Our customers are aluminium foundries that melt ingot and their own returns and cast from ladles.
We want to offer them a tilting melting furnace that one person can pour.

1. Melt at least 250 kg/h from cold metal and hold at least 1,300 kg at 720 °C.
2. Pour by tilting, at 3 kg/s or slower when a ladle is being filled. If the lining leaks, full pouring angle must be reached within 70 s. The bath must run empty for a change of alloy.
3. The ladle stands still during the pour. Ladles are 600 mm across, with rims 950 mm above the floor.
4. If power or any supply line fails during a pour, the body must not drop, and one person must be able to bring it level.
5. Charging opening at least 550 x 300 mm, its sill no higher than 1,550 mm. Nobody stands before it as it opens.
6. Everything, moving parts included, stays within 3.6 x 4.3 m of floor and below 3.6 m, where the crane passes.
7. No more than 12.5 t without metal.
8. Services in the bay: natural gas at 100 mbar (flange PN16 DN25), 400 V three-phase with 10 kW free, air at 6 bar (G3/8). Our control cabinet stands apart.
9. Pouring controls in sight of the stream, clear of whatever swings.
10. Relining on site with the body left on its mounts. Gas equipment to EN 746-2.
11. Twenty a year, at a factory cost below €90,000.
12. We are a general heavy engineering works: machining, plate and sheet work, welding, painting and a refractory hall. Iron, steel and aluminium foundries, forges, moulders, heat treaters and hydraulic and electrical suppliers are within reach.

The designer's answer:

Positions: x runs from the rear wall to the spout, z up from the floor, in mm.

**What the brief amounts to**

1. **Heat source.** Melting takes about 1.1 MJ/kg, so 250 kg/h needs 76 kW in the metal. The bay has 10 kW of electricity free, so the furnace burns gas. I take a 350 kW burner: 300 kg/h would then need 26% efficiency, and the brief's 250 kg/h only 22%.
2. **Weight to tilt.** I size the bath for 1,500 kg, which leaves room for a heel and dross. With an estimated 10 t of lined body, 11.5 t or 113 kN turns. Its centre lies about 0.935 m behind the spout, so the moment is 106 kN·m.

**Keeping the stream still**

3. **Tilt axis through the lip** (x 1750, z 1370). The spout's nose ends 50 mm beyond the axis and moves 2 x 50 x sin 15° = 26 mm over 30°. Hinges at the shell's front lower edge would be simpler, but the lip would travel about 440 mm and the ladle would have to follow.
4. **A fixed launder** on the base catches the stream. Its underside is at 1,065, above the 950 rims, and it ends 335 beyond the front beam, so a ladle of 300 radius fits under its end.

**Lifting from behind**

5. **One upright cylinder behind the rear wall.** Its lever is 1,960 mm, so the force is 106 / 1.96 = 54 kN.
   - A cylinder under the middle of the floor would need 113 kN and about 600 mm of stroke. It would not fit into the 520 mm under the shell, and leaking metal would fall on it.
   - Two cylinders at the corners would cost a second set and need synchronising. The price aim speaks against them.
6. **Bore 140, stroke 1,084.** 54 kN needs 35 bar; the relief valve opens at 80 bar (123 kN). At 19 l/min the barrel climbs 20.6 mm/s, so full tilt takes 53 s. The four M16 tie rods see 123 kN / (4 x 157 mm²) = 196 MPa at relief and are of 42CrMo4.
7. **The rod stands on the base and the barrel climbs.** Oil enters through the hollow rod, so the hose only follows a 10° swing.
8. **Holding and lowering.** A check valve and two poppets hold the load, and a burst valve sits in the rod's port. The body sinks by its own weight through a solenoid poppet or a hand valve. The fluid is fire-resistant. For work underneath, a hinged strut props the body.

**A bath that runs empty**

9. **Tilt 30°, hearth ramp 28°.** The ramp keeps 2° of fall at the end. Its two halves also fall 3° toward the spout; level across, they would leave a film along the front wall. Tilting 40° would allow a steeper ramp and more metal, but the stroke grows to 1,433 mm and the longer barrel would reach about 3.9 m.
10. **Level.** 1,500 kg lies about 370 mm deep, some 70 mm below the lip. The spout's inner mouth, 160 x 90, is then covered by about 65 mm, which holds back dross. A fibre plug shuts the spout between pours.

**Keeping metal and heat inside**

11. **Lining 300 mm thick at walls and floor.** Around the bath this is 80 of insulation, 70 of safety castable and 150 of hearth. Under the bath the insulation is firebrick, because it bears the load; on the walls it is light fibre board, which helps the mass. The roof is 220 of fibre blocks, most of them hung. The spout block widens in steps toward the bath, so no joint that metal can reach runs straight through.
12. **Flame path.** The burner enters the front wall at 35° to its normal and fires across the bath, away from the charging opening. The gases return and leave through a flue above the charging tunnel, over the incoming metal.

**A hot shell on cold bearings**

13. **Two pivots with 70 mm pins in bronze bushes**, about 30 kN each. The shell can grow about 3 mm between them (2,550 mm, 100 K). The near pivot has flanged bushes and 1 mm of end play; the far one has 10 mm of free width.
14. **Triangular base** of box beams on three feet, which stand on an uneven floor without rocking.

**Charging without facing the heat**

15. **A rising door.** A hinged door would sweep 766 mm and turn its hot face to the person charging. This one rises 465 over a 640 x 360 opening. An air cylinder of bore 160 gives 8 kN at 4 bar; an idler nearly doubles its 250 stroke and halves its force, against a door of about 1.6 kN. A pilot check valve holds the door and a hand bolt locks it. Its buttons are beside the door.
16. **Pouring station on an outrigger.** The gas pipe swings forward to about x 2330; the panel's face is at 2780.

**Making twenty a year**

- No patterns or dies: at this volume and price the structure is cut plate, sawn box section, flat bar and channel, welded. Sheet parts are cut and folded.
- S235 serves for shell and base; S355 for pivot blocks, ears, arms and the cylinder's barrel, head, cap and clevis.
- Pivot blocks, ears and arms are bored in line after welding, so welding distortion does not reach the bearings.
- Pins, bushes, rod and piston are turned; barrel honed; rod ground and chromed.
- Hearth and walls are poured in place; spout, burner block and door surround are precast.
- Bought: burner, gas train, blower, motor, pump, cartridge valves, air cylinder, bearings, sprockets, sensors and connectors.

**Putting it together**

1. Weld and bore the base; press the bushes; fit pump, tank and valves.
2. Weld and bore the shell, lower it onto the base, fit pins and keepers.
3. Lay boards and tiles; bolt on the end panel (16 M14, 7 M12).
4. Set the precast blocks; pour safety lining, hearth, slag band and upper wall.
5. Fit door, roof with its hung lining, hatch, door cylinder, hoist shaft and chains.
6. Build the tilt cylinder on the bench and pin it in.
7. Fit burner, air pipe, gas train, boxes and cables. Test cold, then dry out slowly.

**Check against the brief**

1. Hold 1,300 kg: met, 1,500 kg. Melt 250 kg/h: to be tested.
2. Full angle in 70 s: met, 53 s. Slow pour: at 1 mm/s about 2.4 kg/s (0.00051 rad/s x 2.15 m² x 0.935 m x 2,360 kg/m³); steadiness: missed. The cylinder then takes only 0.9 of the pump's 19 l/min and the pouring valve bleeds off the rest, so about 1.2% more from the pump would exceed 3 kg/s. Before release that valve must give way to a three-port one that meters the cylinder's own flow and sends the rest to the tank, and the manifold must be bored for it. Running empty: met. At full tilt the ramp falls 2° to the front wall, and along that wall the hearth falls 2.6° from both sides to the spout (tan 3° x cos 30° = 0.045). This costs about 17 litres of bath volume, or 8 mm of level.
3. Ladle: met, the launder passes 115 above the rims and reaches 335 beyond the front beam, 35 more than the ladle's radius.
4. Failure: met for loss of power, with the hand valve to bring the body level. Missed in part for a burst hose: the burst valve shuts at 30 l/min and holds the body, which then cannot be lowered until the hose is replaced. A smaller leak lets it sink toward level at up to about 32 mm/s. The check valve and both poppets must move to a block on the rod's port, with a return hose of its own, so that no hose carries the load. The hand valve then needs a pull that is worked from clear of the body. Still to be worked out are the block's oilways and its place beside the clevis, the way of both hoses and of the coil's cable, and the pull.
5. Opening: met, 640 x 360, sill at 1,400, buttons to one side.
6. Space: met, about 3.5 x 3.9 m with the cylinder leaning and the door open, 3.2 m high when tilted.
7. Mass: about 11 t by estimate; to be weighed.
8. Services: met for electricity, 4.8 kW connected, and for the gas and air ports. Gas flow: to be tested. The regulator is made for 100 mbar at its inlet and 35 m³/h (350 kW / 10 kWh/m³). Its 70 mbar outlet leaves 30 of the site's 100 to drive the gas through it, where an outlet of 80 would leave only 20. The 70 also lie 20 above the blower's 50, for the valves and the ratio regulator.
9. Controls: met. The launder's end lies about 0.65 m beyond the panel's face and 1.3 m to its side, with nothing between to hide the stream. There are about 450 mm between the pipe's reach and the panel's face. An arm 300 shorter would leave 150, which leaning over the panel during a tilt uses up. The long arm makes the furnace 3.5 m of the allowed 3.6.
10. Relining: met, through the end panel. The door surround goes in from above, so renewing it also means cutting the roof's welds. EN 746-2: two safety valves in series, flame detector and proved purge are fitted; assessment still to be done.
11. Cost: not costed. One cylinder, cut plate and stock sections serve it.

Trade-offs I accept: the eye bush at the cylinder's foot works at about 31 MPa (54 kN on 50 x 35) and depends on regular grease. The damper leaves about half of the flue open when shut, which keeps the purge safe but limits control of chamber pressure.

The model that follows doesn't yet have the new valve block and pouring valve, which hold up its release.

design.py (build123d, millimetres) builds the pieces and their assembly, and ends with product, the parts list, where each made piece names the folder of its shop programs. Its other words: bodies: what moves as one, the first standing still; joins: how the copies of a body hold; joints: a tree, each at 0 in the pose drawn; stops: copies that meet at the end of a range; loops: pins that close a linkage; couples: gears, screws, belts and cables; cables: drawn only; order: each copy with the way it comes from, and how far; show: about six seconds of the product at work; stands: false if it is held, hung or bolted down; mounted: what a wall, door or bench holds; carries: the load of its use; yearly: how many are made in a year; spec: the ratings, loads, sizes and flows of such a product; turn: leaves its place by turning; drives: what moves each axis; tools: tool points with their payload; harnesses: wires and cables with their ends, holds and runs, cut to length; fills: oil, gas, sand, potting or vacuum in a vessel, not drawn. Part 1 of 9:

FILE: design.py
"""Hydraulic tilting gas-fired reverberatory furnace for 1.5 t of aluminium.

x runs from the rear wall to the spout, y from the bolted end panel to the door.
Heights on the base and the power pack count from the floor, those on the furnace body
from the shell's underside, those in the tilt cylinder from its trunnions."""
import math
from collections import namedtuple
from functools import cache

from build123d import *


def sin(degrees):
    return math.sin(math.radians(degrees))


def cos(degrees):
    return math.cos(math.radians(degrees))


def tan(degrees):
    return math.tan(math.radians(degrees))


X, Y, Z = Vector(1, 0, 0), Vector(0, 1, 0), Vector(0, 0, 1)
ORIGIN, SIDES = Vector(0, 0, 0), (-1, 1)

# Standard threads and hexagons
G1_8, G1_4, G3_8, G1_2, G3_4, G1 = 9.73, 13.16, 16.66, 20.96, 26.44, 33.25  # ISO 228 pipe threads
UNF_3_4, PG9 = 19.05, 15.2
PITCH = {4: 0.7, 5: 0.8, 6: 1, 8: 1.25, 10: 1.5, 12: 1.75, 14: 2, 16: 2, 18: 1, 22: 1.5, 27: 2, 48: 2, G1_8: 0.907, G1_4: 1.337,
         G3_8: 1.337, G1_2: 1.814, G3_4: 1.814, G1: 2.309, UNF_3_4: 1.588, PG9: 1.411}
CORE = {4: 3.3, 5: 4.2, 6: 5, 8: 6.8, 10: 8.5, 12: 10.2, 14: 12, 16: 14, 18: 17, 27: 25, 48: 46, G1_8: 8.8, G1_4: 11.8,
        G3_8: 15.25, G1_2: 19, G1: 30.75, UNF_3_4: 17.5, PG9: 13.9}
RUN_OUT = 3  # pitches of core hole under a blind thread
DRILL_POINT = 118
HEXAGON = {4: (7, 2.8, 3.2), 6: (10, 4, 5.2), 8: (13, 5.3, 6.8), 10: (16, 6.4, 8.4), 12: (18, 7.5, 10.8),
           14: (21, 8.8, 12.8), 16: (24, 10, 14.8)}  # across flats, head, nut
PAN_HEAD = {4: (8, 3.1), 5: (9.5, 3.7), 6: (12, 4.6)}  # across, high
SCREW_PLUG = {G1_8: (14, 3, 8), G1_2: (26, 4, 14)}  # DIN 908: collar across and high, thread
SEALING_RING = {G1_8: (14, 10, 1), G1_2: (26, 21, 1.5)}  # DIN 7603: outside, bore, thickness

# Shell
SHELL_W, SHELL_L, SHELL_H, SHELL_Z, PLATE = 1630, 2900, 1580, 520, 8
MID_X = SHELL_W / 2
KNEE_Z, SLOPE, KNEE_R = 300, 30, 12  # below the knee the door wall leans in
FLOOR_BEAM_H, FLOOR_BEAM_W, FLOOR_BEAM_T, FLOOR_BEAM_PITCH = 100, 50, 6, 320
FLOOR_Z = FLOOR_BEAM_H + PLATE
INNER_W = SHELL_W - 2 * PLATE
BAR_W, BAR_T = 60, 20  # tapped bars behind the end panel
CORNER_BOLT_X, CORNER_BOLT_Z = 40, [138 + 198 * k for k in range(8)]
FLOOR_BOLT_X, FLOOR_BOLT_Z = (331, 590, 776, 836, 1019, 1212, 1505), 44
WEEP_D, WEEP_Z = 8, 112
END_WEEP_X, SIDE_WEEP_Y = (MID_X - 590, MID_X, MID_X + 590), (220, 570)
RIB_W, RIB_T, RIB_SNIPE, RIB_HOLE_OUT = 75, 10, 25, 60
RAIL_W, RAIL_H, RAIL_T, RAIL_R, RAIL_Z = 70, 25, 2, 3, (355, 893, 1200)
RIM_H, RIM_T, RIM_R = 35, 3, 4
RIM_Z, END_RIM_L, SIDE_RIM_L = SHELL_H - RIM_H, 1750, SHELL_L + RAIL_W
RIM_HOLE_X, RAIL_HOLE_X = (450, 473, 1122, 1145), (523, 543, 1225)  # for the clips of the site's pipes
END_RIB_X = (66, 358, 1262, 1554)
RIB_Y = (40, 395, 750, 1140, 1530, 1990, 2450, 2875)
DOOR_WALL_RIB_X = 78
SPOUT_RIB_Y = 1600  # in front, the fifth rib stands clear of the spout
LUG_Z, LUG_H, LUG_OUT, LUG_T, LUG_GAP = 1365, 250, 125, 12, 88
LUG_Y = (RIB_Y[1] + RIB_T - LUG_GAP - 2 * LUG_T, RIB_Y[6])
EYE_T, EYE_H, EYE_OUT, EYE_HOLE = 20, 310, 100, 42
PROBE = Vector(MID_X, 0, 1317)
PROBE_FLANGE_D, PROBE_SOCKET_D, PROBE_SOCKET_L, PROBE_D, PROBE_BORE, PROBE_L, PROBE_SCREW = 100, 48, 106, 33, 25, 333, 305
CLAMP_ARM = Vector(1538, 0, 1466)
CLAMP_ARM_D, CLAMP_ARM_L, CLAMP_R, CLAMP_W, CLAMP_T, CLAMP_HOLES = 20, 255, 25, 32, 4, 78
CLAMP_L, CLAMP_FOLD, CLAMP_HOLE_D = CLAMP_HOLES + 24, 65, 7
STRIKER = Vector(-12, 1135, -158)
STRIKER_W, STRIKER_L, STRIKER_SCREW_Z = 40, 376, (55, 197)

# Roof
ROOF_T, ROOF_OVER = 6, 48
ROOF_Z = SHELL_H + ROOF_T
ROOF_RIB_H, ROOF_RIB_Y, ROOF_RIB_L, CROSS_RIB_Y = 60, 35, 2830, (1100, 1600, 2100)
HATCH = Vector(MID_X, 555, ROOF_Z)
HATCH_HOLE, COAMING_W, COAMING_H, COAMING_T = 440, 500, 112, 5
LID_W, LID_H, LID_T, PAN_GAP, PLUG_W, PLUG_H, PLUG_R = 535, 35, 2, 0.3, 434, 330, 6
PLUG_COLLAR_W, PLUG_COLLAR_H = COAMING_W - 2 * COAMING_T - 2, COAMING_H - 2
PLUG_LEAD_W, PLUG_LEAD_H = 30, 60  # its tapered foot finds the hole
HANDLE_D, HANDLE_W, HANDLE_GRIP, HANDLE_H, HANDLE_OFF = 12, 230, 135, 85, 155
CONE = Vector(MID_X, 2735, ROOF_Z)
CONE_R0, CONE_R1, CONE_H, CONE_T = 210, 345, 562, 4
CONE_ANGLE = math.degrees(math.atan2(CONE_R1 - CONE_R0, CONE_H))
FLUE_D, FLUE_HOLE, FLUE_HEAD_Y, CONE_LINER_H, CONE_LINER_T, LINER_JOINT = 260, 360, 2500, 550, 50, 0.1
BLANKET_T, BLANKET_L, BLANKET_HOLE = 20, 560, 44  # of fibre, between the cone and its liner of light insulating castable
DAMPER_Z, DAMPER_D, DAMPER_T, DAMPER_SHAFT_D = 170, 180, 5, 20  # shut, it leaves half of the flue open for the purge
DAMPER_BOSS_D, DAMPER_BOSS_L, DAMPER_OUT, QUADRANT_R, QUADRANT_T, LEVER_L, LEVER_T = 40, 50, 280, 90, 6, 150, 8
SOCKET_D, SOCKET_H, SOCKET_PILOT_D, SOCKET_PILOT_L, SHEATH_D, PILOT_PLAY = 35, 30, 27, 3, 15, 0.4
ROOF_SHIELD_L, ROOF_SHIELD_H, ROOF_SHIELD_T = 760, 120, 4  # keeps the raised door's glow off the cable

# Tilt axis
MID_Y = 1385  # cylinder and spout lie midway between the pivots
PIVOT_X, PIVOT_Z = 1750, 1370
LIP_Z = PIVOT_Z - SHELL_Z
EAR_T, EAR_R, EAR_TOP, EAR_FOOT, EAR_PITCH = 20, 88, 35, 10, 185
BOSS_D, BOSS_T = 160, 15
PIVOT_D, PIVOT_OUT, PIVOT_L = 70, 53, 278
PIVOT_BUSH_D, PIVOT_BUSH_L, PIVOT_FLANGE_D, PIVOT_FLANGE_T = 85, 60, 110, 4.5
KEEPER_W, KEEPER_L, KEEPER_T, KEEPER_BITE, KEEPER_HOLES = 36, 90, 20, 8, 60
PIN_PLAY, PIN_CHAMFER, SLOT_PLAY, BUSH_PRESS, EDGE = 0.06, 2, 0.2, 0.08, 1  # pins f7 in H8, bushes s6 in H7
CLOSE_IN = BUSH_PRESS  # a bush is bored so much wider, for its bore closes as it is pressed in
GREASE_D, GREASE_GROOVE_W, GREASE_GROOVE_DEEP, NIPPLE_WELL_D, NIPPLE_WELL, NIPPLE_THREAD = 5, 3, 1, 20, 12, 7
CABLE_TUBE_W, CABLE_TUBE_OUT, CABLE_TUBE_UP = 35, 30, 372

# Base
FOOT_T, ANCHOR_HOLE = 10, 26
BEAM_W, BEAM_T, BEAM_R, LOWER_H, UPPER_H, BEAM_ANGLE = 100, 6, 9, 180, 260, 33
SEAM_Z = FOOT_T + LOWER_H
BASE_H = SEAM_Z + UPPER_H
REAR_X, APEX_HALF, REAR_END_Y, BEAM_CAP_T = 5, 275, 2030, 6
WINDOW_X, WINDOW_W, WINDOW_H, WINDOW_R = 565, 80, 76, 10
UPRIGHT_W, UPRIGHT_D, UPRIGHT_T, UPRIGHT_R, UPRIGHT_Y, BLOCK_DROP = 220, 140, 10, 14, 40, 100
UPRIGHT_X, UPRIGHT_L = PIVOT_X - UPRIGHT_W / 2, PIVOT_Z - BLOCK_DROP - SEAM_Z
PEDESTAL_L, PEDESTAL_W, PEDESTAL_H, PEDESTAL_T, PEDESTAL_TOP_T = 300, 120, 345, 12, 20
PEDESTAL_X = REAR_X - PEDESTAL_L
PEDESTAL_FOOT_L, PEDESTAL_FOOT_W, UPRIGHT_FOOT_L, UPRIGHT_FOOT_W = 420, 580, 295, 240
GUSSET_T, GUSSET_BOLT = 10, (-85, 50)
REST_W, REST_L = 60, 110
WELD_VENT_D, WELD_VENT_X = 6, 300  # lets the air out of a section that is welded shut
NEAR_VENTS = (1465, 45), (1375, -85)  # in the upper near beam's outer face: along it, and above its middle

# Safety strut: for work under the tilted body it is swung up past its centre, and the body is let down on it
STRUT_W, STRUT_T, STRUT_L, STRUT_LEAN, STRUT_Z, STRUT_GAP, STRUT_HOOK_D = 60, 30, 950, 14, 80, 32, 22
STRUT_CORNER = Vector(REAR_X + BEAM_W - BEAM_R, MID_Y, BASE_H - BEAM_R)  # it leans on this edge of the rear beam
STRUT = Vector(STRUT_CORNER.X + (BEAM_R + STRUT_W / 2) / cos(STRUT_LEAN) + (STRUT_CORNER.Z - STRUT_Z) * tan(STRUT_LEAN), MID_Y, STRUT_Z)
STRUT_CHEEK_T, STRUT_CHEEK_W, STRUT_CHEEK_UP, STRUT_PIN_END, TONGUE_W, TONGUE_X, STRUT_REST_X = 15, 120, 40, 5, 160, 420, 370
SHOE_X, SHOE_L, SHOE_W, SHOE_T, HEEL_X, HEEL_T, HEEL_H = 130, 140, 220, 20, 140, 30, 40

# Tilt cylinder: single acting, fed through its hollow rod
RAM_X, RAM_PIN_Z, TRUNNION_Z = -210, 420, 630
RAM_PIN_D, RAM_BUSH_D = 50, 60
EYE_W = 40  # plate as rolled: the clevis floats on it
CLEVIS_W, CLEVIS_GAP, CHEEK_T, CHEEK_UP, CHEEK_DOWN, CLEVIS_HEAD_H = 120, 46, 30, 85, 42, 47
CLEVIS_HALF, ROD_Z = CLEVIS_GAP / 2 + CHEEK_T, RAM_PIN_Z + CHEEK_UP + CLEVIS_HEAD_H
HEAD_W, HEAD_H, CAP_T, TIE_PITCH, TIE_D, TIE_DEEP = 170, 76, 35, 140, 16, 26
BORE, BARREL_D, BARREL_L = 140, 160, 1407
CAP_Z, HEAD_SPIGOT, CAP_SPIGOT = HEAD_H / 2 + BARREL_L, 10, 20
CAP_GROOVE_D, CAP_GROOVE_W, SPIGOT_PLAY, BLEED_D, TIE_HOLE, TIE_THREAD_L = 131.8, 6.6, 0.1, 5, 17, 35
ROD_D, ROD_BORE, ROD_SPIGOT_D, ROD_SPIGOT_L, ROD_PORT_DEEP, ROD_LOCK_DEEP = 70, 16, 56, 40, 16, 3
ROD_FACE_D, ROD_FACE_DEEP, BURST_NECK_D, BURST_NECK_L = 24, 3, 22, 30  # the burst valve seals on a spot face of the rod
PILOT_D, PILOT_L, PILOT_GROOVE_D, PILOT_GROOVE_W = 52, 25, 47.2, 4  # the piston's seat and its O-ring
ROD_THREAD, ROD_THREAD_L, RELIEF_D, RELIEF_L, SEAT_PLAY = 48, 55, 45, 5, 0.05
ROD_THREAD_Z, LEAD_IN, THREAD_START = PILOT_L + RELIEF_L, 2, 1.5
PISTON_Z, PISTON_D, PISTON_L, STROKE = 1325, 139, 90, 1084
PISTON_LOCK_Z, PISTON_LOCK_R, SPANNER_R, SPANNER_D, SPANNER_DEEP = 81, 40, 42, 10, 12
STOP_TUBE_D, STOP_TUBE_BORE, STOP_TUBE_LOCK = 95, 70.2, 25
STOP_TUBE_L = PISTON_Z - STROKE - HEAD_H / 2 - HEAD_SPIGOT
GUIDE_RING_Z, GUIDE_RING_W, GUIDE_RING_T, PISTON_SEAL_Z = (8, 32), 15, 2.5, 62
GLAND_BUSH_D, GLAND_BUSH_L, ROD_SEAL_Z, SEAL_LIP, WIPER_H = 80, 48, -21, 0.6, 7
ROD_SEAL_D, PISTON_SEAL_D, SEAL_H, SEAL_GROOVE_W, WIPER_D = 85, 125, 10, 11, 80  # grooves to ISO 5597
GLAND_BORE, HEAD_BORE = ROD_D + 0.08, ROD_D + 0.5
TRUNNION_SEAT, TRUNNION_LOCK, VENT_R = 47, 72, 60  # from the cylinder's axis
VENT_BORE, VENT_THREAD, TRUNNION_SPIGOT_D, TRUNNION_LOCK_DEEP = 8, 13, 45, 3
ARM_T, ARM_GAP, ARM_NIPPLE_R, ARM_NIPPLE_WAY = 30, 174, 103, Vector(-cos(45), 0, sin(45))
ARM_Y = [MID_Y + s * (ARM_GAP + ARM_T) / 2 for s in SIDES]
LIFT_POST_W, LIFT_POST_D, FLOOR_TIE_T = 80, 60, 12  # behind each arm: they lead its moment into floor and ribs
OIL_HOSE_D, ADAPTER_HEXAGON, ADAPTER_L = 17, 8, 20
VENT_D, VENT_BLOCK_L, VENT_BLOCK_W, VENT_END = 15, 25, 35, Vector(-45, 2815, TRUNNION_Z - SHELL_Z)

# Lining
BOARD_W, BOARD_T, SAFETY_T, WALL_T, KNEE_JOINT, POST_JOINT = 900, 80, 70, 300, 4, 8
BOARD_X, BOARD_Y = (PLATE, SHELL_W - PLATE - BOARD_T), [MID_Y + k * BOARD_W for k in (-1, 0, 1)]
HALF_BOARD_W = INNER_W / 2 - BOARD_T  # two such lie between the side walls
TILE_L, TILE_ROWS, TILE_LANES = 300, 8, 4  # insulating firebrick under the hearth, for it bears the bath
TILE_W = 2 * HALF_BOARD_W / TILE_LANES
SLAG_Z, SILL_Z, CROWN_Z = 730, 880, 1360
RAMP, SIDE_FALL, DOOR_RAMP_Y = 28, 3, 2050  # the hearth rises to the lip by less than the tilt, and falls to the spout from both sides
SPOUT_W, SPOUT_Z0, SPOUT_Z1, SPOUT_NOSE, SPOUT_CHIN, CHANNEL_W, CHANNEL_H = 340, 680, 1020, 50, 780, 160, 90
SPOUT_STEP, SPOUT_STEP_TOP = 50, 960  # the block steps out in each layer of the lining, so that no joint runs through
SPOUT_JOINT = 5  # between block and steel
SPOUT_SEAT_W = SPOUT_W + 2 * SPOUT_JOINT
STOPPER_L, STOPPER_PLAY, STOPPER_GRIP, STOPPER_GRIP_H, STOPPER_GRIP_DEEP, STOPPER_ROD_D = 110, 2, 110, 80, 100, 8  # the spout's plug
RAMP_WAY, STOPPER_OUT = Vector(cos(RAMP), 0, sin(RAMP)), 520
LAUNDER = Vector(PIVOT_X - 15, MID_Y, 1065)  # rear end of its underside; it stands on the base and leads the metal clear of it
LAUNDER_L, LAUNDER_W, LAUNDER_H, LAUNDER_SIDE, LAUNDER_T, LAUNDER_NOSE = 400, 300, 160, 100, 10, 40
RUNNER_W, RUNNER_DEEP, RUNNER_BACK = 190, (85, 105), (28, 60)
SPOUT_CORNERS = [(MID_Y + s * SPOUT_SEAT_W / 2, z) for s in SIDES for z in (SPOUT_Z0 - SPOUT_JOINT, SPOUT_Z1 + SPOUT_JOINT)[::s]]
CORNER_RELIEF_D = 16
ANCHOR_W, ANCHOR_T, ANCHOR_BEND, ANCHOR_FOOT, ANCHOR_SPREAD, ANCHOR_L, DOOR_ANCHOR_L = 25, 4, 8, 80, 160, 200, 140
ANCHOR_PITCH, ANCHOR_Z, ANCHOR_SLOT_L, ANCHOR_SLOT_W = 300, (1000, 1240), ANCHOR_SPREAD + 30, ANCHOR_W + 5
BOARD_ANCHORS = [(k * ANCHOR_PITCH, z, 0 if k else 90) for z in ANCHOR_Z for k in (0, -1, 1)]  # y from a board's middle, z from the shell's underside, turn
SPOUT_ANCHORS, BURNER_ANCHORS = BOARD_ANCHORS[1:], BOARD_ANCHORS[2:]
MODULE_H, MODULE_ROWS = SHELL_H - CROWN_Z, 5  # the roof's fibre blocks, from hatch to flue
MODULE_L = (FLUE_HEAD_Y - HATCH.Y - HATCH_HOLE / 2) / MODULE_ROWS
MODULE_Y = [HATCH.Y + HATCH_HOLE / 2 + (k + 0.5) * MODULE_L for k in range(MODULE_ROWS)]
ROOF_STUD_D, ROOF_STUD_HOLE, ROOF_STUD_X, ROOF_STUD_THREAD, ROOF_WASHER_D, ROOF_WASHER_T = 6, 6.6, 360, 20, 38, 1.5
PLUG_STUD_PITCH, PLUG_STUD_OUT = 240, 9
STUD_HOLE, SHEATH_HOLE, WELL_D, WELL_DEEP, WELL_PLUG_L, STUD_END = 12, 20, 40, 90, 75, 11
ROOF_STUD_L, PLUG_STUD_L = (height - WELL_DEEP + STUD_END for height in (MODULE_H, PLUG_H))
REAR_STUDS, CROWN_STUDS, FRONT_STUDS = ([(MID_X + k * ROOF_STUD_X, y) for y in MODULE_Y] for k in (-1, 0, 1))
HATCH_STUDS = [(MID_X + s * ROOF_STUD_X, HATCH.Y) for s in SIDES]
ROOF_STUDS = REAR_STUDS + CROWN_STUDS + FRONT_STUDS + HATCH_STUDS
PLUG_STUDS = [(i * PLUG_STUD_PITCH / 2, k * PLUG_STUD_PITCH / 2) for i in SIDES for k in SIDES]
SHEATH, SHEATH_STUDS = Vector(45, 70, 0), (FRONT_STUDS[0], REAR_STUDS[0])  # from its module's stud, toward the wall
# For chamber and bath; the second reaches the deep of the hearth along the rear wall, out of the way of flame, charge and rake
THERMOCOUPLES = [(SHEATH * way + (*at, ROOF_Z), length) for at, way, length in zip(SHEATH_STUDS, (1, -1), (400, 1150))]

# Door and hoist
PORCH_X, PORCH_Y, PORCH_Z, SILL_T = 370, 3195, 780, 12
PORCH_W = SHELL_W - 2 * PORCH_X
OPENING_W, OPENING_H, FRAME_T = 640, 360, 20
SURROUND_X = PORCH_X + PLATE, SHELL_W - PORCH_X - PLATE
PORCH_BOARD_T, PORCH_BOARD_Y = 40, SHELL_L - PLATE - BOARD_T  # boards keep the surround's heat off porch and roof
POST_Y, POST_W, POST_D, POST_T, POST_TOP = 3015, 140, 58, 8, 2130  # the door's guides are of the same channel
SURROUND_W, SURROUND_Y = PORCH_W - 2 * PLATE, PORCH_Y + POST_T - FRAME_T  # the boards end at the frame's back
# The surround's nose faces the doorway and takes the door's rope, so that no steel lies inside the seal
JAMB_D, JAMB_JOINT, SILL_FINGER_W, SILL_DRIP = FRAME_T + PORCH_BOARD_T, 3, 100, 10
HEAD_ANGLE_W, HEAD_ANGLE_T, HEAD_ANGLE_L = 55, 5, 310
DOOR_W, DOOR_H, DOOR_D, DOOR_T, DOOR_BOARD_T, DOOR_GAP, DOOR_LIFT = 766, 560, 175, 5, 60, 3, 465
DOOR = Vector(MID_X, PORCH_Y + POST_T + DOOR_GAP + DOOR_D, PORCH_Z + DOOR_H / 2)  # middle of its back
SILL_L = DOOR.Y + 9 - SHELL_L
LINTEL_Z = DOOR_H + 5  # above the sill plate
PAD_W, PAD_L, PAD_T = 30, 80, 3  # they hold the door sideways between the guides
DOOR_RIB_L, DOOR_RIB_H, YOKE_L, YOKE_HOLE, ROPE_W, ROPE_R, ROPE_SQUEEZE = 700, 40, 755, 13.5, 25, 40, 2.5
ROPE_Z = DOOR_D + DOOR_GAP + ROPE_SQUEEZE - ROPE_W
DOOR_ANCHORS = [(220 * i + 40 * k, 150 * k) for i in (-1, 0, 1) for k in SIDES]  # staggered, so that no crack runs across both rows
# The door runs on four wheels; cams behind them press the shut door's rope on the frame and steady the raised door
WHEEL_D, WHEEL_W, WHEEL_HUB_D, WHEEL_HUB_L, WHEEL_BUSH_D, WHEEL_PITCH, WHEEL_PLAY = 110, 20, 50, 40, 32, 280, 0.25
AXLE_D, AXLE_PLAY, AXLE_L, AXLE_COLLAR_D, AXLE_COLLAR_T, AXLE_WASHER_D, AXLE_WASHER_T = 25, 0.1, 52, 40, 5, 35, 2
CIRCLIP_T, CIRCLIP_GROOVE_D, CIRCLIP_GROOVE_W = 1.2, 23.9, 1.3  # DIN 471
CIRCLIP_Z = AXLE_COLLAR_T + WHEEL_HUB_L + 2 * WHEEL_PLAY + AXLE_WASHER_T
CAM_H, CAM_T, CAM_FLAT, CAM_RAMP, CAM_TIP, CAM_X = 12, 20, 20, 70, 3, (47, 23)  # lower and upper wheels have a lane each
WHEEL_Y = PORCH_Y + POST_W - POST_T - CAM_H - WHEEL_D / 2
WHEEL_Z = [(DOOR_H + s * WHEEL_PITCH) / 2 for s in SIDES]  # heights on the guides count from the sill plate
TRACK = PORCH_Y + POST_W / 2 - WHEEL_Y  # the axles run so far off the guides' middle
DOOR_STOP_D, GUIDE_L = 12, 965
DOOR_STOP_Z = WHEEL_Z[1] + DOOR_LIFT + (WHEEL_D + DOOR_STOP_D) / 2
SENSOR_D, SENSOR_SUNK, DOOR_SENSOR_Z = 18, 1, (WHEEL_Z[0], WHEEL_Z[1] + DOOR_LIFT)  # they see the axles' ends
LOCK_D, LOCK_L, LOCK_STROKE, LOCK_HANDLE = 20, 110, 48, 90  # a bolt under the raised door's wheel
LOCK_SLEEVE_D, LOCK_SLEEVE_L, LOCK_BORE, LOCK_SLOT_W, LOCK_HANDLE_D, LOCK_HANDLE_L = 30, 100, 21, 8.4, 8, 80
LOCK_Z = WHEEL_Z[0] + DOOR_LIFT - (WHEEL_D + LOCK_D) / 2 - 5
CHAIN_BOLT_D, CHAIN_BOLT_L, CHAIN_BOLT_THREAD, CHAIN_BOLT_UP, CHAIN_EYE_END = 12, 75, 50, 38, 8
CHAIN_LUG_H, CHAIN_LEAN, CHAIN_PIN_HOLE = 40, 8, 5.2  # the chains lean, and draw the rising door off its frame
LINK_H, LINK_GAP, LINK_T, LINK_PIN_D, LINK_PIN_L = 14.7, 13.4, 1.6, 5.08, 19.6  # 10B-1
PILLOW_H, PILLOW_BOLTS, PILLOW_FOOT, PILLOW_GRUB, PILLOW_X = 42.9, 121, 17, 17.2, PORCH_X + 32  # UCP206
PILLOW_L, PILLOW_W, PILLOW_R, PILLOW_RING_D, PILLOW_HOLE, PILLOW_WASHER = 165, 48, 41, 40.8, 15.5, (28, 15, 2.5)
SHAFT_D, KEY_W, KEY_H, KEY_DEEP, KEY_L = 30, 8, 7, 4, 56  # DIN 6885
HOIST = Vector(313, POST_Y + POST_W + PILLOW_H, 2040)  # middle of the driving sprocket
LIFT_X, HOIST_SHAFT_OUT, HOIST_SHAFT_L = 458, 14, 960
CHAIN_PITCH, CHAIN_ROLLER, TOOTH_W, HUB_D, HUB_L = 15.875, 10.16, 9.1, 70, 60  # 10B-1
IDLER_TEETH, SPROCKET_TEETH = 15, 38
IDLER_R, SPROCKET_R = (CHAIN_PITCH / 2 / sin(180 / teeth) for teeth in (IDLER_TEETH, SPROCKET_TEETH))
TOOTH_ANGLE = 360 / SPROCKET_TEETH
STRAP_L, STRAP_T, STRAP_ANGLE = 18, 2, 3 * TOOTH_ANGLE  # each chain's end is strapped to its sprocket
DOOR_RAM_D, DOOR_RAM_L, DOOR_RAM_CAP, DOOR_RAM_BORE, DOOR_STROKE = 173, 393, 40, 160, 250
DOOR_RAM_BOLTS, DOOR_RAM_SPIGOT, DOOR_ROD_D, DOOR_ROD_THREAD, DOOR_ROD_THREAD_L = 113, 65, 40, 27, 36
RAM_PLATE_T, RAM_PLATE_OUT, RAM_PLATE_DOWN = 12, 76, 114
DOOR_RAM = Vector(HOIST.X, POST_Y - RAM_PLATE_T, 1848)  # middle of the air cylinder's front face
IDLER = Vector(HOIST.X, 3245, DOOR_RAM.Z)  # it rides on the rod and doubles the stroke
# The chain's fixed pin lies so that both strands leave the idler at like angles: the rod bears no side load
CHAIN_ANCHOR, ANCHOR_RISE, CHAIN_ARM_W, CHAIN_ARM_T, CHAIN_ARM_OVER = Vector(HOIST.X, 3130, 1725), 34, 80, 40, 12
FORK_W, FORK_GAP, FORK_L, FORK_THROAT, FORK_R, IDLER_PIN_D = 40, 22, 90, 50, 6.5, 16
PISTON_SWITCH = Vector(0, DOOR_RAM_D / 2 + 16, -70)  # on the barrel; with the door sensors it tells a jam
AIR_PANEL, AIR_PANEL_W, AIR_PANEL_H = Vector(1380, 2420, ROOF_Z), 200, 160
AIR_SET_Z, AIR_SET_OUT, AIR_SET_SCREWS = 110, 28, ((40, 36), (150, 36))
AIR_TUBE_D, AIR_TUBE_BEND = 10, 40
HOLD_VALVE_D, HOLD_VALVE_L, HOLD_PILOT_DOWN, PILOT_TUBE_D = 26, 45, 28, 6  # the pilot check valve in the cylinder's port
PILOT_PORT = Vector(0, ROOF_RIB_H + PILOT_TUBE_D / 2 - AIR_SET_Z, AIR_SET_OUT)  # of the air set; its tube lies on the roof's ribs
AIR_TUBE_ARCH = ((392, 1800, 40), (438, 1935, 90), (595, 2000, 250), (1000, 1885, 250), (1200, ROOF_Z + AIR_SET_Z, 90))  # x, z, bend

# Power pack
MOTOR = Vector(-190, 1992, 295)  # middle of the flange's face
MOTOR_FLANGE_D, MOTOR_FLANGE_T, MOTOR_BOLTS, MOTOR_SPIGOT, MOTOR_D, MOTOR_L = 250, 13, 215, 180, 196, 312  # IEC 100 B5
MOTOR_BOX_Z, MOTOR_BOX_W, MOTOR_BOX_OUT, COWL_L = -150, 100, 146, 82
MOTOR_GLAND = Vector(-MOTOR_BOX_W / 2 - 22, MOTOR_BOX_OUT - 34, MOTOR_BOX_Z)
BELL_L, BELL_FLANGE_T, BELL_D, BRACKET_T = 116, 16, 192, 12
COUPLING_Z, COUPLING_D, COUPLING_HUB, COUPLING_GAP, MOTOR_SHAFT_D = 30, 55, 30, 18, 28
PUMP_SPIGOT, PUMP_BOLTS, PUMP_FLANGE_T, PUMP_SHAFT_D = 82.55, 106.4, 12, 15.88  # SAE A
PUMP_W, PUMP_L, PUMP_PORT, PUMP_OFFSET, SUCTION_D, SUCTION_BOLTS = 120, 155, 115, 12, 28, 52
PUMP = MOTOR + Y * BELL_L
TEE = PUMP + Vector(PUMP_OFFSET, PUMP_PORT, PUMP_W / 2)
TEE_UP, TEE_ARM, OIL_PIPE_D, OIL_PIPE_T, FITTING_L, FITTING_SOCKET = 30, 30, 12, 1.5, 26, 12
TANK = Vector(-40, 2060, 154)  # corner of its walls
TANK_W, TANK_L, TANK_H, TANK_T, TANK_FLOOR_T, TANK_LID_T, TANK_MARGIN, SHELF_T = 500, 440, 298, 3, 4, 8, 30, 10
TANK_BOLTS = [(x, y) for x in (180, 440) for y in (-TANK_MARGIN / 2, TANK_L + TANK_MARGIN / 2)]
LID_Z = TANK.Z + TANK_H + TANK_LID_T
MANIFOLD = Vector(-195, 2100, LID_Z)  # its low corner
MANIFOLD_W, MANIFOLD_L, MANIFOLD_SCREWS, MANIFOLD_SEAT = 80, 120, ((45, 65), (45, 105)), 33
PORT_X, PORT_Y, PORT_Z = (17, 63), (17, 42, 75, 103), (23, 63)
# Filter and filler stand on a wing of the lid, outside the furnace body
FILTER = Vector(MANIFOLD.X + PORT_X[1], 2365, LID_Z)
FILTER_REACH, FILTER_BOLTS, FILTER_BOWL_L, FILLER, WING_OVER = 50, 90, 65, Vector(FILTER.X, 2455, LID_Z), (58, 45, 33)
CHUTE_FALL, CHUTE_HOLE, OUTFALL_D, OUTFALL_DOWN, OUTFALL_IN = 30, 40, 18, 110, 150
LEVEL_X, LEVEL_Z, LEVEL_CENTRES, DRAIN = 80, 130, 127, (250, 20)
BAFFLE_X, BAFFLE_L, BAFFLE_H = 125, 240, 230  # returning oil goes round it to the strainer
STUB_L, SLEEVE_GAP, SLEEVE_L, SLEEVE_D = 45, 8, 48, 38  # a flexible coupling parts the pump from the tank
SUCTION_IN, SUCTION_DOWN, SUCTION_WAY, STRAINER_D, STRAINER_L = 280, 120, Vector(0, cos(25), -sin(25)), 64, 100
SUCTION_FLANGE_T, SUCTION_SEAL_D, SUCTION_GROOVE_W, SUCTION_GROOVE_DEEP = 10, 35.5, 3.4, 1.9
CLEAN_OUT = Vector(330, 2380, LID_Z)
CLEAN_OUT_D, COVER_D, COVER_T, COVER_BOLTS, COVER_GASKET_T, COVER_GAP = 180, 240, 4, 212, 3, 2.5
COIL_PLUG = Vector(48, 0, 36)  # where the cable leaves a solenoid cartridge
CAVITY_THREAD, CAVITY_SIDE, CAVITY_NOSE_D, CAVITY_NOSE = 13, 21, 12.7, 29  # cartridge cavity 08
PORT_THREAD, PLUG_THREAD, MANIFOLD_THREAD, OIL_WAY_D = 13, 10, 14, 8

# Firing
BURNER, BURNER_ANGLE = Vector(SHELL_W, 2180, 1030), 35  # where its axis leaves the front wall
BURNER_WAY = Vector(cos(BURNER_ANGLE), sin(BURNER_ANGLE), 0)
PORT_TUBE_D, PORT_TUBE_T, PORT_TUBE_L, QUARL_D, NOSE_D = 273, 6, 157, 258, 120
BURNER_D, BURNER_FLANGE_D, BURNER_FLANGE_T, BURNER_BOLTS = 220, 350, 12, 315
BURNER_GASKET_T, BURNER_GAP, BURNER_JOINT = 4, 3, 2
BURNER_OUT = PORT_TUBE_L + BURNER_FLANGE_T + BURNER_GAP
BURNER_FACE = BURNER + BURNER_WAY * BURNER_OUT
AIR_BACK, AIR_FACE, GAS_BACK, GAS_UP = 120, 144, 290, 80  # the burner's inlets
GAS_HEAD_D, GAS_HEAD_L, GAS_TUBE_D, NOSE_L, MIXER_Z, MIXER_R = 130, 340, 60, 240, -190, 42
ELECTRODE_D, ELECTRODE_OUT, DETECTOR_OUT = 10, 60, 80
FLAP_W, FLAP_L, FLAP_BORE, FLAP_BOLTS, FLAP_FLANGE_T, INLET_PAD_T = 110, 40, 70, 120, 10, 18
FLAP_D, FLAP_T, FLAP_SHUT, FLAP_SCREW_Y = 69, 2, 80, 18  # shut is low fire
FLAP_SPINDLE_D, FLAP_SPINDLE_OUT, FLAP_SPINDLE_FLAT, FLAP_SPINDLE_PLAY = 12, 22, 4.5, 0.05
ACTUATOR_SCREW_Z, ACTUATOR_FOOT_T, ACTUATOR_NECK_L, ACTUATOR_SIZE, ACTUATOR_HUB_D = 26, 4, 30, (80, 80, 70), 20
FLAP = Vector(AIR_FACE + COVER_GAP + FLAP_L / 2, 0, AIR_BACK)
AIR_UP = AIR_FACE + 2 * COVER_GAP + FLAP_L + FLAP_FLANGE_T
AIR_IN = BURNER_FACE + BURNER_WAY * AIR_BACK + Z * AIR_UP
GAS_IN = BURNER_FACE + BURNER_WAY * GAS_BACK + Z * GAS_UP
AIR_D, AIR_BEND, AIR_RUN_Z, AIR_TOP_Z = 76.1, 150, 440, 1580
GAS_D, GAS_BORE, GAS_BEND, GAS_TOP_Z, GAS_FLANGE_Z, GAS_THREAD_L = 33.7, 27.3, 100, 1520, 530, 15
PIPE_ARM_W, PIPE_ARM_T, PIPE_ARM_R, PIPE_ARM_L, PIPE_ARM_Z = 50, 4, 6, 800, (640, 1370)
PIPE_ARM_Y = SHELL_L + RIB_W + PIPE_ARM_W  # the face that the risers lie on
AIR_Y, GAS_Y = PIPE_ARM_Y + AIR_D / 2, PIPE_ARM_Y + GAS_D / 2
COCK_Z, COCK_L, REGULATOR_L, GAS_VALVE_L, NIPPLE_L, UNION_L = 700, 74, 120, 100, 12, 50
BLOWER_OFFSET, BLOWER_R, BLOWER_W, BLOWER_OUTLET, BLOWER_BOLTS, BLOWER_INLET_D = 133, 185, 96, 230, 290, 100
BLOWER = Vector(315, AIR_Y - BLOWER_OFFSET, -110)
BLOWER_GLAND = Vector(110, 45, BLOWER_W / 2 + 110)
HANGER_T, BLOWER_BOLT_ANGLES = 10, (75, 130, 185)
AIR_FILTER_D, AIR_FILTER_L, AIR_FILTER_LEAN, AIR_FILTER_RUN, AIR_FILTER_BEND = 135, 110, 58, 145, 85
INLET_FLANGE_D, INLET_FLANGE_T, INLET_BOLTS = 150, 4, 128
IMPULSE_D, IMPULSE_Z = 8, 1322  # the tube that takes the burner's air pressure to the ratio regulator
PROVING_TAP = Vector(AIR_IN.X, AIR_Y - AIR_D / 2, 1140)  # on the riser: the air is proved between blower and flap
PROVING_BOSS_D, PROVING_BOSS_L, PROVING_HOLE = 20, 16, 6
AIR_TAP, RATIO_TAP, GAUGE_TAP = Vector(115, -75, 185), Vector(48, 0, REGULATOR_L / 2 + 55), Vector(0, 35, REGULATOR_L / 2)

# Electrics
# The station stands on an outrigger, so that the operator is clear of the burner and the pipes as they swing down
STATION = Vector(2610, 2 * MID_Y - UPRIGHT_Y - UPRIGHT_D / 2, 920)
STATION_ARM = Vector(PIVOT_X + UPRIGHT_W / 2, STATION.Y - UPRIGHT_D / 2 + UPRIGHT_R + FLOOR_BEAM_W / 2, BASE_H + 30)
STATION_POST_Z, STATION_POST_L = 380, 800
DOOR_STATION = Vector(170, SHELL_L + RAIL_W + PLATE, 1060)  # at the rear corner, in sight of the door's edge
DOOR_STATION_SIZE, DOOR_STATION_FOOT, DOOR_STATION_PLATE = (80, 175, 70), 5, (130, 350)
DOOR_STATION_SCREWS, DOOR_STATION_GLAND = ((-52, 0), (52, 0)), Vector(0, -110, 35)
SHIELD_T, SHIELD_GAP, SHIELD_OVER = 2, 18, 4  # a bright sheet, folded round the terminal box's two hot sides
TERMINAL_BOX = Vector(1420, SHELL_L + RAIL_W + PLATE, 1090)
BOX_W, BOX_H, BOX_D, BOX_T, BOX_LUG, BOX_BAR_W, BOX_BAR_T = 240, 400, 160, 2, 24, 40, 4
BOX_BAR_L = BOX_H + 4 * BOX_LUG
BOX_LID_OVER, BOX_LID_D, BOX_SEAL_W, BOX_SEAL_T, BOX_SEAL_GAP, BOX_LID_HOLE = 6, 16, 8, 4, 2.8, 6.6
BOX_POST_D, BOX_POST_IN, BOX_POST_THREAD = 14, 16, 18
LID_WASHER = 12, 6.4, 1.6  # seals a lid screw's hole
BOX_FACE, BOX_POST_L = (BOX_D + BOX_SEAL_GAP + s * BOX_T for s in (1, -1))
BOX_POSTS = [(i * (BOX_W / 2 - BOX_POST_IN), k * (BOX_H / 2 - BOX_POST_IN)) for i in SIDES for k in SIDES]
BOX_SCREWS = [(0, s * (BOX_H / 2 + BOX_LUG)) for s in SIDES]
DIN_W, DIN_H, DIN_FOOT, DIN_T, DIN_L, DIN_BARB = 35, 7.5, 27, 1, 180, 0.6  # IEC 60715 TH 35
CARRIER_W, CARRIER_T, CARRIER_Y, CARRIER_SCREWS = 25, 8, (-85, 105), ((-82, 0), (82, 0))  # terminals below, switchgear above
TERMINAL_W, TERMINAL_L, TERMINAL_TIER, END_CLAMP_W = 8.2, 80, 12, 9.5
BREAKER_W, BREAKER_L, BREAKER_X, BREAKER_POLES, BREAKER_SCREW_Z = 45, 90, -40, 14, 28
CONTROL_W, CONTROL_L, CONTROL_H, CONTROL_X, CONTROL_POLES, CONTROL_SCREW_Z = 102, 100, 105, 38, 5, (30, 80)
OUTLET_PITCH, OUTLET_Z, OUTLET_L, OUTLET_IN, OUTLET_HOLE = 34, 24, 12, 10, 15.5  # M12 sockets with a PG9 thread
CONNECTOR_Y, CONNECTOR_Z, CONNECTOR_WINDOW, CONNECTOR_IN = (0, -100), 105, (35, 48), 12  # size 6B: power, signals
CONNECTOR_SCREWS = [(16 * i, 35 * k) for i in SIDES for k in SIDES]
BUTTON_D, BUTTON_HOLE, BUTTON_NOTCH_W, BUTTON_NOTCH, STOP_COLLAR_T = 22, 22.5, 3.2, 24.1, 1  # IEC 60947-5-1
BUTTONS = [(0, -120), (-50, -30), (50, -30), (-50, 50)]  # from the lid's inside: stop, tilt up and down, pouring speed
CONTACT_W, CONTACT_L, CONTACT_H, CONTACT_SCREW_Z = 30, 40, 42, 32
# A cable enters its box's underside in a column (toward the connectors) and a row (from the back), and has its blocks on the rail
Outlet = namedtuple("Outlet", "name entry terminal column row blocks", defaults=[1])
Enclosure = namedtuple("Enclosure", "side outlets")  # side: where its connectors are
POWER, SIGNAL, TYPE_K = ((f"{kind} socket", f"{kind} terminal") for kind in ("Power", "Signal", "Thermocouple"))
MAINS = "Mains gland", "Power terminal"
AT_STATION = Enclosure(1, (Outlet("pump", *POWER, 2, 1), *[Outlet(name, *SIGNAL, 1 - k, 1) for k, name in enumerate(("lower", "pour", "down", "up"))]))
AT_BURNER = Enclosure(-1, (  # the burner's 230 V safety circuits are wired fast through glands, so that none can be plugged wrongly
    *[Outlet(name, *MAINS, 2, k) for k, name in enumerate(("gas valve 1", "gas valve 2", "gas switch 1", "gas switch 2"))],
    Outlet("igniter", *MAINS, 1, 0), Outlet("flap", "Flap gland", "Power terminal", 1, 1, 2),
    Outlet("flame", *MAINS, 1, 2), Outlet("air switch", *MAINS, 1, 3), Outlet("blower", *POWER, 0, 0),
    Outlet("filter", *SIGNAL, -1, 0), Outlet("door station", "Door station socket", "Signal terminal", -1, 1, 2),
    Outlet("chamber", *TYPE_K, -1, 2), Outlet("bath", *TYPE_K, -1, 3),
    *[Outlet(name, *SIGNAL, -2, k) for k, name in enumerate(("piston", "door valve", "door shut", "door open"))]))
TIE_BAR_L, TIE_BAR_W, TIE_BAR_H, TIE_BAR_T, TIE_BAR_FOOT, TIE_SPAN = 600, 20, 24, 3, 40, 420
TIE_WEB_L, TIE_WEB_T = 380, 5
BRIDGE_L, BRIDGE_FOOT, STAY_W, STAY_L, STAY_X, STAY_TURN = 130, 22, 20, 320, 1950, 20
PLUG_RAIL, PLUG_RAIL_W, PLUG_RAIL_T = Vector(SHELL_W - PORCH_X, 3054, 680), 25, 12
FINGER_X, FINGER_H = (110, 210), 80  # the looms are tied to its fingers
SENSOR_EXIT, GLAND_L, GLAND_THREAD = Vector(STATION_ARM.X, STATION.Y - 45, 600), 22, 8
SENSOR_CABLE_D, MAINS_CABLE_D, FLAP_CABLE_D = 5.3, 5.7, 8.1
STUD_COLLAR, RING_LUG_T, LOCK_WASHER_D, LOCK_WASHER_T, LID_STUD_X = 8, 2, 15, 0.8, 102  # earth studs M8
DOWN_SENSOR = Vector(REAR_X + 15, STRIKER.Y + STRIKER_W / 2, BASE_H + 30)
UP_SENSOR = Vector(PIVOT_X - 54, 2 * MID_Y - UPRIGHT_Y, PIVOT_Z - 200)  # the ear leaves it once the ramp has drained


# ---------------------------------------------------------------- features

def aim(at, way, side=None):
    """A place whose z points along way, and whose x points to side."""
    return Location(Plane(origin=at, x_dir=side, z_dir=way))


def boss(at, way, d, length, mode=Mode.ADD):
    with Locations(aim(at, way)):
        Cylinder(d / 2, length, align=(Align.CENTER, Align.CENTER, Align.MIN), mode=mode)


def bore(at, way, d, depth):
    boss(at, way, d, depth, Mode.SUBTRACT)


def blind_thread(at, way, d, depth):
    bore(at, way, d, depth)
    bore(at, way, CORE[d], depth + RUN_OUT * PITCH[d])


def block(low, high, mode=Mode.ADD):
    with Locations(low):
        Box(*(Vector(high) - Vector(low)), align=Align.MIN, mode=mode)


def rect(u0, v0, u1, v1, mode=Mode.ADD):
    with Locations((u0, v0)):
        Rectangle(u1 - u0, v1 - v0, align=Align.MIN, mode=mode)


def holes(places, d):
    with Locations(*places):
        Circle(d / 2, mode=Mode.SUBTRACT)


def around(circle, angles=(45, 135, 225, 315)):
    return [(circle / 2 * cos(a), circle / 2 * sin(a)) for a in angles]


def end_edges(part):
    """The edges at both ends of a piece along z."""
    levels = part.edges().group_by(Axis.Z)
    return levels[0] + levels[-1]


def hexagon(flats, height, z=0):
    with BuildPart() as part:
        with BuildSketch(Plane.XY.offset(z)):
            RegularPolygon(flats / 2, 6, major_radius=False)
        extrude(amount=height)
    return part.part


def ring(outer, inner, length, z=0):
    with BuildPart() as part:
        with BuildSketch(Plane.XY.offset(z)):
            Circle(outer / 2)
            Circle(inner / 2, mode=Mode.SUBTRACT)
        extrude(amount=length)
    return part.part


def groove(outer, inner, width, middle):
    add(ring(outer, inner, width, middle - width / 2), mode=Mode.SUBTRACT)


def flat(x, y, z):
    """A plain plate or flat bar, from its corner."""
    with BuildPart() as part:
        Box(x, y, z, align=Align.MIN)
    return part.part


def round_bar(d, length):
    with BuildPart() as part:
        boss(ORIGIN, Z, d, length)
    return part.part


def hollow_section(w, h, wall, r, length, plane=Plane.YZ):
    """Rectangular tube, about the plane's normal."""
    with BuildPart() as part:
        with BuildSketch(plane):
            RectangleRounded(w, h, r)
            RectangleRounded(w - 2 * wall, h - 2 * wall, r - wall, mode=Mode.SUBTRACT)
        extrude(amount=length)
    return part.part


def bent(points, radius, d, wall=0):
    """Rod or tube, bent at the corners of a polyline."""
    with BuildPart() as part:
        with BuildLine() as path:
            FilletPolyline(*points, radius=radius)
        with BuildSketch(Plane(origin=points[0], z_dir=Vector(points[1]) - Vector(points[0]))):
            Circle(d / 2)
            if wall:
                Circle(d / 2 - wall, mode=Mode.SUBTRACT)
        sweep(path=path.line)
    return part.part


def pan(w, l, depth, t):
    """Sheet with four flanges folded up on a radius of its thickness; they meet at their inner edges."""
    with BuildPart() as part:
        for plane, across, along in ((Plane.XZ, w, l), (Plane.YZ, l, w)):
            with BuildSketch(plane):
                RectangleRounded(across, 2 * depth, 2 * t, align=(Align.CENTER, Align.MIN))
                with Locations((0, t)):
                    RectangleRounded(across - 2 * t, 2 * depth, t, align=(Align.CENTER, Align.MIN), mode=Mode.SUBTRACT)
                rect(-across, depth, across, 3 * depth, Mode.SUBTRACT)
            extrude(amount=along / 2 - 2 * t, both=True)
            with BuildSketch(plane):
                with Locations(*[(s * (across - t) / 2, 2 * t) for s in SIDES]):
                    Rectangle(t, depth - 2 * t, align=(Align.CENTER, Align.MIN))
            extrude(amount=along / 2 - t - PAN_GAP, both=True)
    return part.part


def bush(outer, inner, length, greased=False):
    with BuildPart() as part:
        add(ring(outer + BUSH_PRESS, inner + CLOSE_IN, length))
        chamfer(end_edges(part), EDGE)
        if greased:
            groove(inner + CLOSE_IN + 2 * GREASE_GROOVE_DEEP, inner, GREASE_GROOVE_W, length / 2)
    return part.part


def o_ring(inside, cord):
    with BuildPart() as seal:
        Torus((inside + cord) / 2, cord / 2)
    return seal.part


def vented(section, at, way):
    with BuildPart() as part:
        add(section)
        bore(at, way, WELD_VENT_D, 2 * UPRIGHT_T)
    return part.part


# ---------------------------------------------------------------- base

def make_pedestal_foot():
    with BuildPart() as foot:
        with BuildSketch() as outline:
            half, back = PEDESTAL_FOOT_W / 2, PEDESTAL_FOOT_L - PEDESTAL_L
            rect(-PEDESTAL_L - 5, -half, back, half)
            rect(back, -TONGUE_W / 2, TONGUE_X - REAR_X, TONGUE_W / 2)  # under the safety strut
            fillet(outline.vertices(), 15)
            holes([(GUSSET_BOLT[0], s * (PEDESTAL_W / 2 + GUSSET_BOLT[1])) for s in SIDES], ANCHOR_HOLE)
        extrude(amount=FOOT_T)
    return foot.part


def make_upright_foot():
    with BuildPart() as foot:
        with BuildSketch():
            rect(0, 0, UPRIGHT_FOOT_L, UPRIGHT_FOOT_W)
            holes([(UPRIGHT_FOOT_L - 32, y) for y in (45, UPRIGHT_FOOT_W - 45)], ANCHOR_HOLE)
        extrude(amount=FOOT_T / 2, both=True)
    return foot.part


def beam(height, length, start, end):
    """A box beam along x with its outer face on y = 0, mitred at both ends."""
    with BuildPart() as part:
        with Locations((-BEAM_W, BEAM_W / 2, 0)):
            add(hollow_section(BEAM_W, height, BEAM_T, BEAM_R, length + 2 * BEAM_W))
        with BuildSketch():
            Polygon((-tan(start), -1), (length - tan(end), -1), (length + 2 * BEAM_W * tan(end), 2 * BEAM_W),
                    (2 * BEAM_W * tan(start), 2 * BEAM_W), align=None)
        extrude(amount=height, both=True, mode=Mode.INTERSECT)
    return part.part


BEAM_VENT, FRONT_BEAM_VENT, FLOOR_BEAM_VENT = ((Vector(WELD_VENT_X, y, 0), -Y) for y in (BEAM_W, BEAM_W / 2, FLOOR_BEAM_W / 2))
UPRIGHT_VENT = Vector(0, UPRIGHT_D / 2, 2 * WELD_VENT_X), -Y
CORNER_MITRE = (90 - BEAM_ANGLE) / 2
NEAR_CUTS = (UPRIGHT_X - REAR_X) / cos(BEAM_ANGLE), CORNER_MITRE, -BEAM_ANGLE  # length and mitres
FAR_CUTS = (UPRIGHT_X - REAR_X - BEAM_W) / cos(BEAM_ANGLE), -BEAM_ANGLE, -BEAM_ANGLE
REAR_CUTS = REAR_END_Y - MID_Y + APEX_HALF, CORNER_MITRE, 0


def far_beam(height):
    return vented(beam(height, *FAR_CUTS), *BEAM_VENT)


def rear_beam(height):
    return beam(height, *REAR_CUTS)


def front_beam(height):
    return vented(hollow_section(BEAM_W, height, BEAM_T, BEAM_R, 2 * (MID_Y - UPRIGHT_Y - UPRIGHT_D)), *FRONT_BEAM_VENT)


def make_lower_near_beam():
    return vented(beam(LOWER_H, *NEAR_CUTS), *BEAM_VENT)

def make_upper_near_beam():
    with BuildPart() as part:
        add(beam(UPPER_H, *NEAR_CUTS))
        for x, z in NEAR_VENTS:
            bore((x, 0, z), Y, WELD_VENT_D, BEAM_T)
    return part.part


def make_lower_far_beam():
    return far_beam(LOWER_H)


def make_upper_far_beam():
    return far_beam(UPPER_H)


def make_lower_rear_beam():
    return rear_beam(LOWER_H)


def make_upper_rear_beam():
    with BuildPart() as part:
        add(rear_beam(UPPER_H))
        with BuildSketch(Plane.XZ):  # cable window through both walls
            with Locations((WINDOW_X, 0)):
                RectangleRounded(WINDOW_W, WINDOW_H, WINDOW_R)
        extrude(amount=-BEAM_W, mode=Mode.SUBTRACT)
    return part.part


def make_lower_front_beam():
    return front_beam(LOWER_H)


def make_upper_front_beam():
    return front_beam(UPPER_H)


def make_beam_cap():
    return flat(BEAM_W, BEAM_CAP_T, LOWER_H + UPPER_H)


def upright(length):
    return hollow_section(UPRIGHT_W, UPRIGHT_D, UPRIGHT_T, UPRIGHT_R, length, Plane.XY)


def make_upright_stub():
    return upright(LOWER_H)


def make_near_upright():
    return vented(upright(UPRIGHT_L), *UPRIGHT_VENT)


UPRIGHT_THREADS = [  # tilt sensor, its cable's gland
    (Vector(UP_SENSOR.X - PIVOT_X, UPRIGHT_D / 2, UP_SENSOR.Z - SEAM_Z), -Y, SENSOR_D),
    (SENSOR_EXIT - (PIVOT_X, STATION.Y, SEAM_Z), -X, PG9)]


def make_far_upright():
    with BuildPart() as post:
        add(upright(UPRIGHT_L))
        for at, way, d in UPRIGHT_THREADS:
            bore(at, way, d, UPRIGHT_T)
    return post.part


def make_pivot_block():
    with BuildPart() as part:
        with BuildSketch(Plane.XZ):
            Circle(UPRIGHT_W / 2)
            rect(-UPRIGHT_W, -UPRIGHT_W, UPRIGHT_W, 0, Mode.SUBTRACT)
            rect(-UPRIGHT_W / 2, -BLOCK_DROP, UPRIGHT_W / 2, 0)
            holes([(0, 0)], PIVOT_BUSH_D)
        extrude(amount=UPRIGHT_D / 2, both=True)
    return part.part


def make_pivot_bush():
    with BuildPart() as part:
        boss(ORIGIN, Z, PIVOT_BUSH_D + BUSH_PRESS, PIVOT_BUSH_L)
        boss(ORIGIN, -Z, PIVOT_FLANGE_D, PIVOT_FLANGE_T)
        Hole((PIVOT_D + CLOSE_IN) / 2)
        chamfer(end_edges(part), EDGE)
    return part.part


def make_floating_bush():
    """The far pivot has no flanges: the hot shell grows through it."""
    return bush(PIVOT_BUSH_D, PIVOT_D, PIVOT_BUSH_L)


def make_pedestal_cheek():
    return flat(PEDESTAL_L - PEDESTAL_T, PEDESTAL_T, PEDESTAL_H - PEDESTAL_TOP_T - FOOT_T)


def make_lower_pedestal_end():
    return flat(PEDESTAL_T, PEDESTAL_W, LOWER_H)


def make_upper_pedestal_end():
    return flat(PEDESTAL_T, PEDESTAL_W, PEDESTAL_H - PEDESTAL_TOP_T - SEAM_Z)


def make_pedestal_top():
    return flat(PEDESTAL_L, PEDESTAL_W, PEDESTAL_TOP_T)


def gusset(hole):
    with BuildPart() as part:
        with BuildSketch():
            Polygon((0, 0), (0, APEX_HALF - PEDESTAL_W / 2), (-PEDESTAL_L, 6), (-PEDESTAL_L, 0), align=None)
            holes([GUSSET_BOLT], hole)
        extrude(amount=GUSSET_T / 2, both=True)
    return part.part


def make_foot_gusset():
    return gusset(ANCHOR_HOLE)


def make_seam_gusset():
    return gusset(17.5)


def make_pedestal_eye():
    with BuildPart() as eye:
        with BuildSketch(Plane.XZ) as outline:
            rect(-CLEVIS_W / 2, PEDESTAL_H - RAM_PIN_Z, CLEVIS_W / 2, 55)
            chamfer(outline.vertices().group_by(Axis.Y)[-1], 40)
            holes([(0, 0)], RAM_BUSH_D)
        extrude(amount=EYE_W / 2, both=True)
    return eye.part


def make_eye_bush():
    return bush(RAM_BUSH_D, RAM_PIN_D, EYE_W, greased=True)
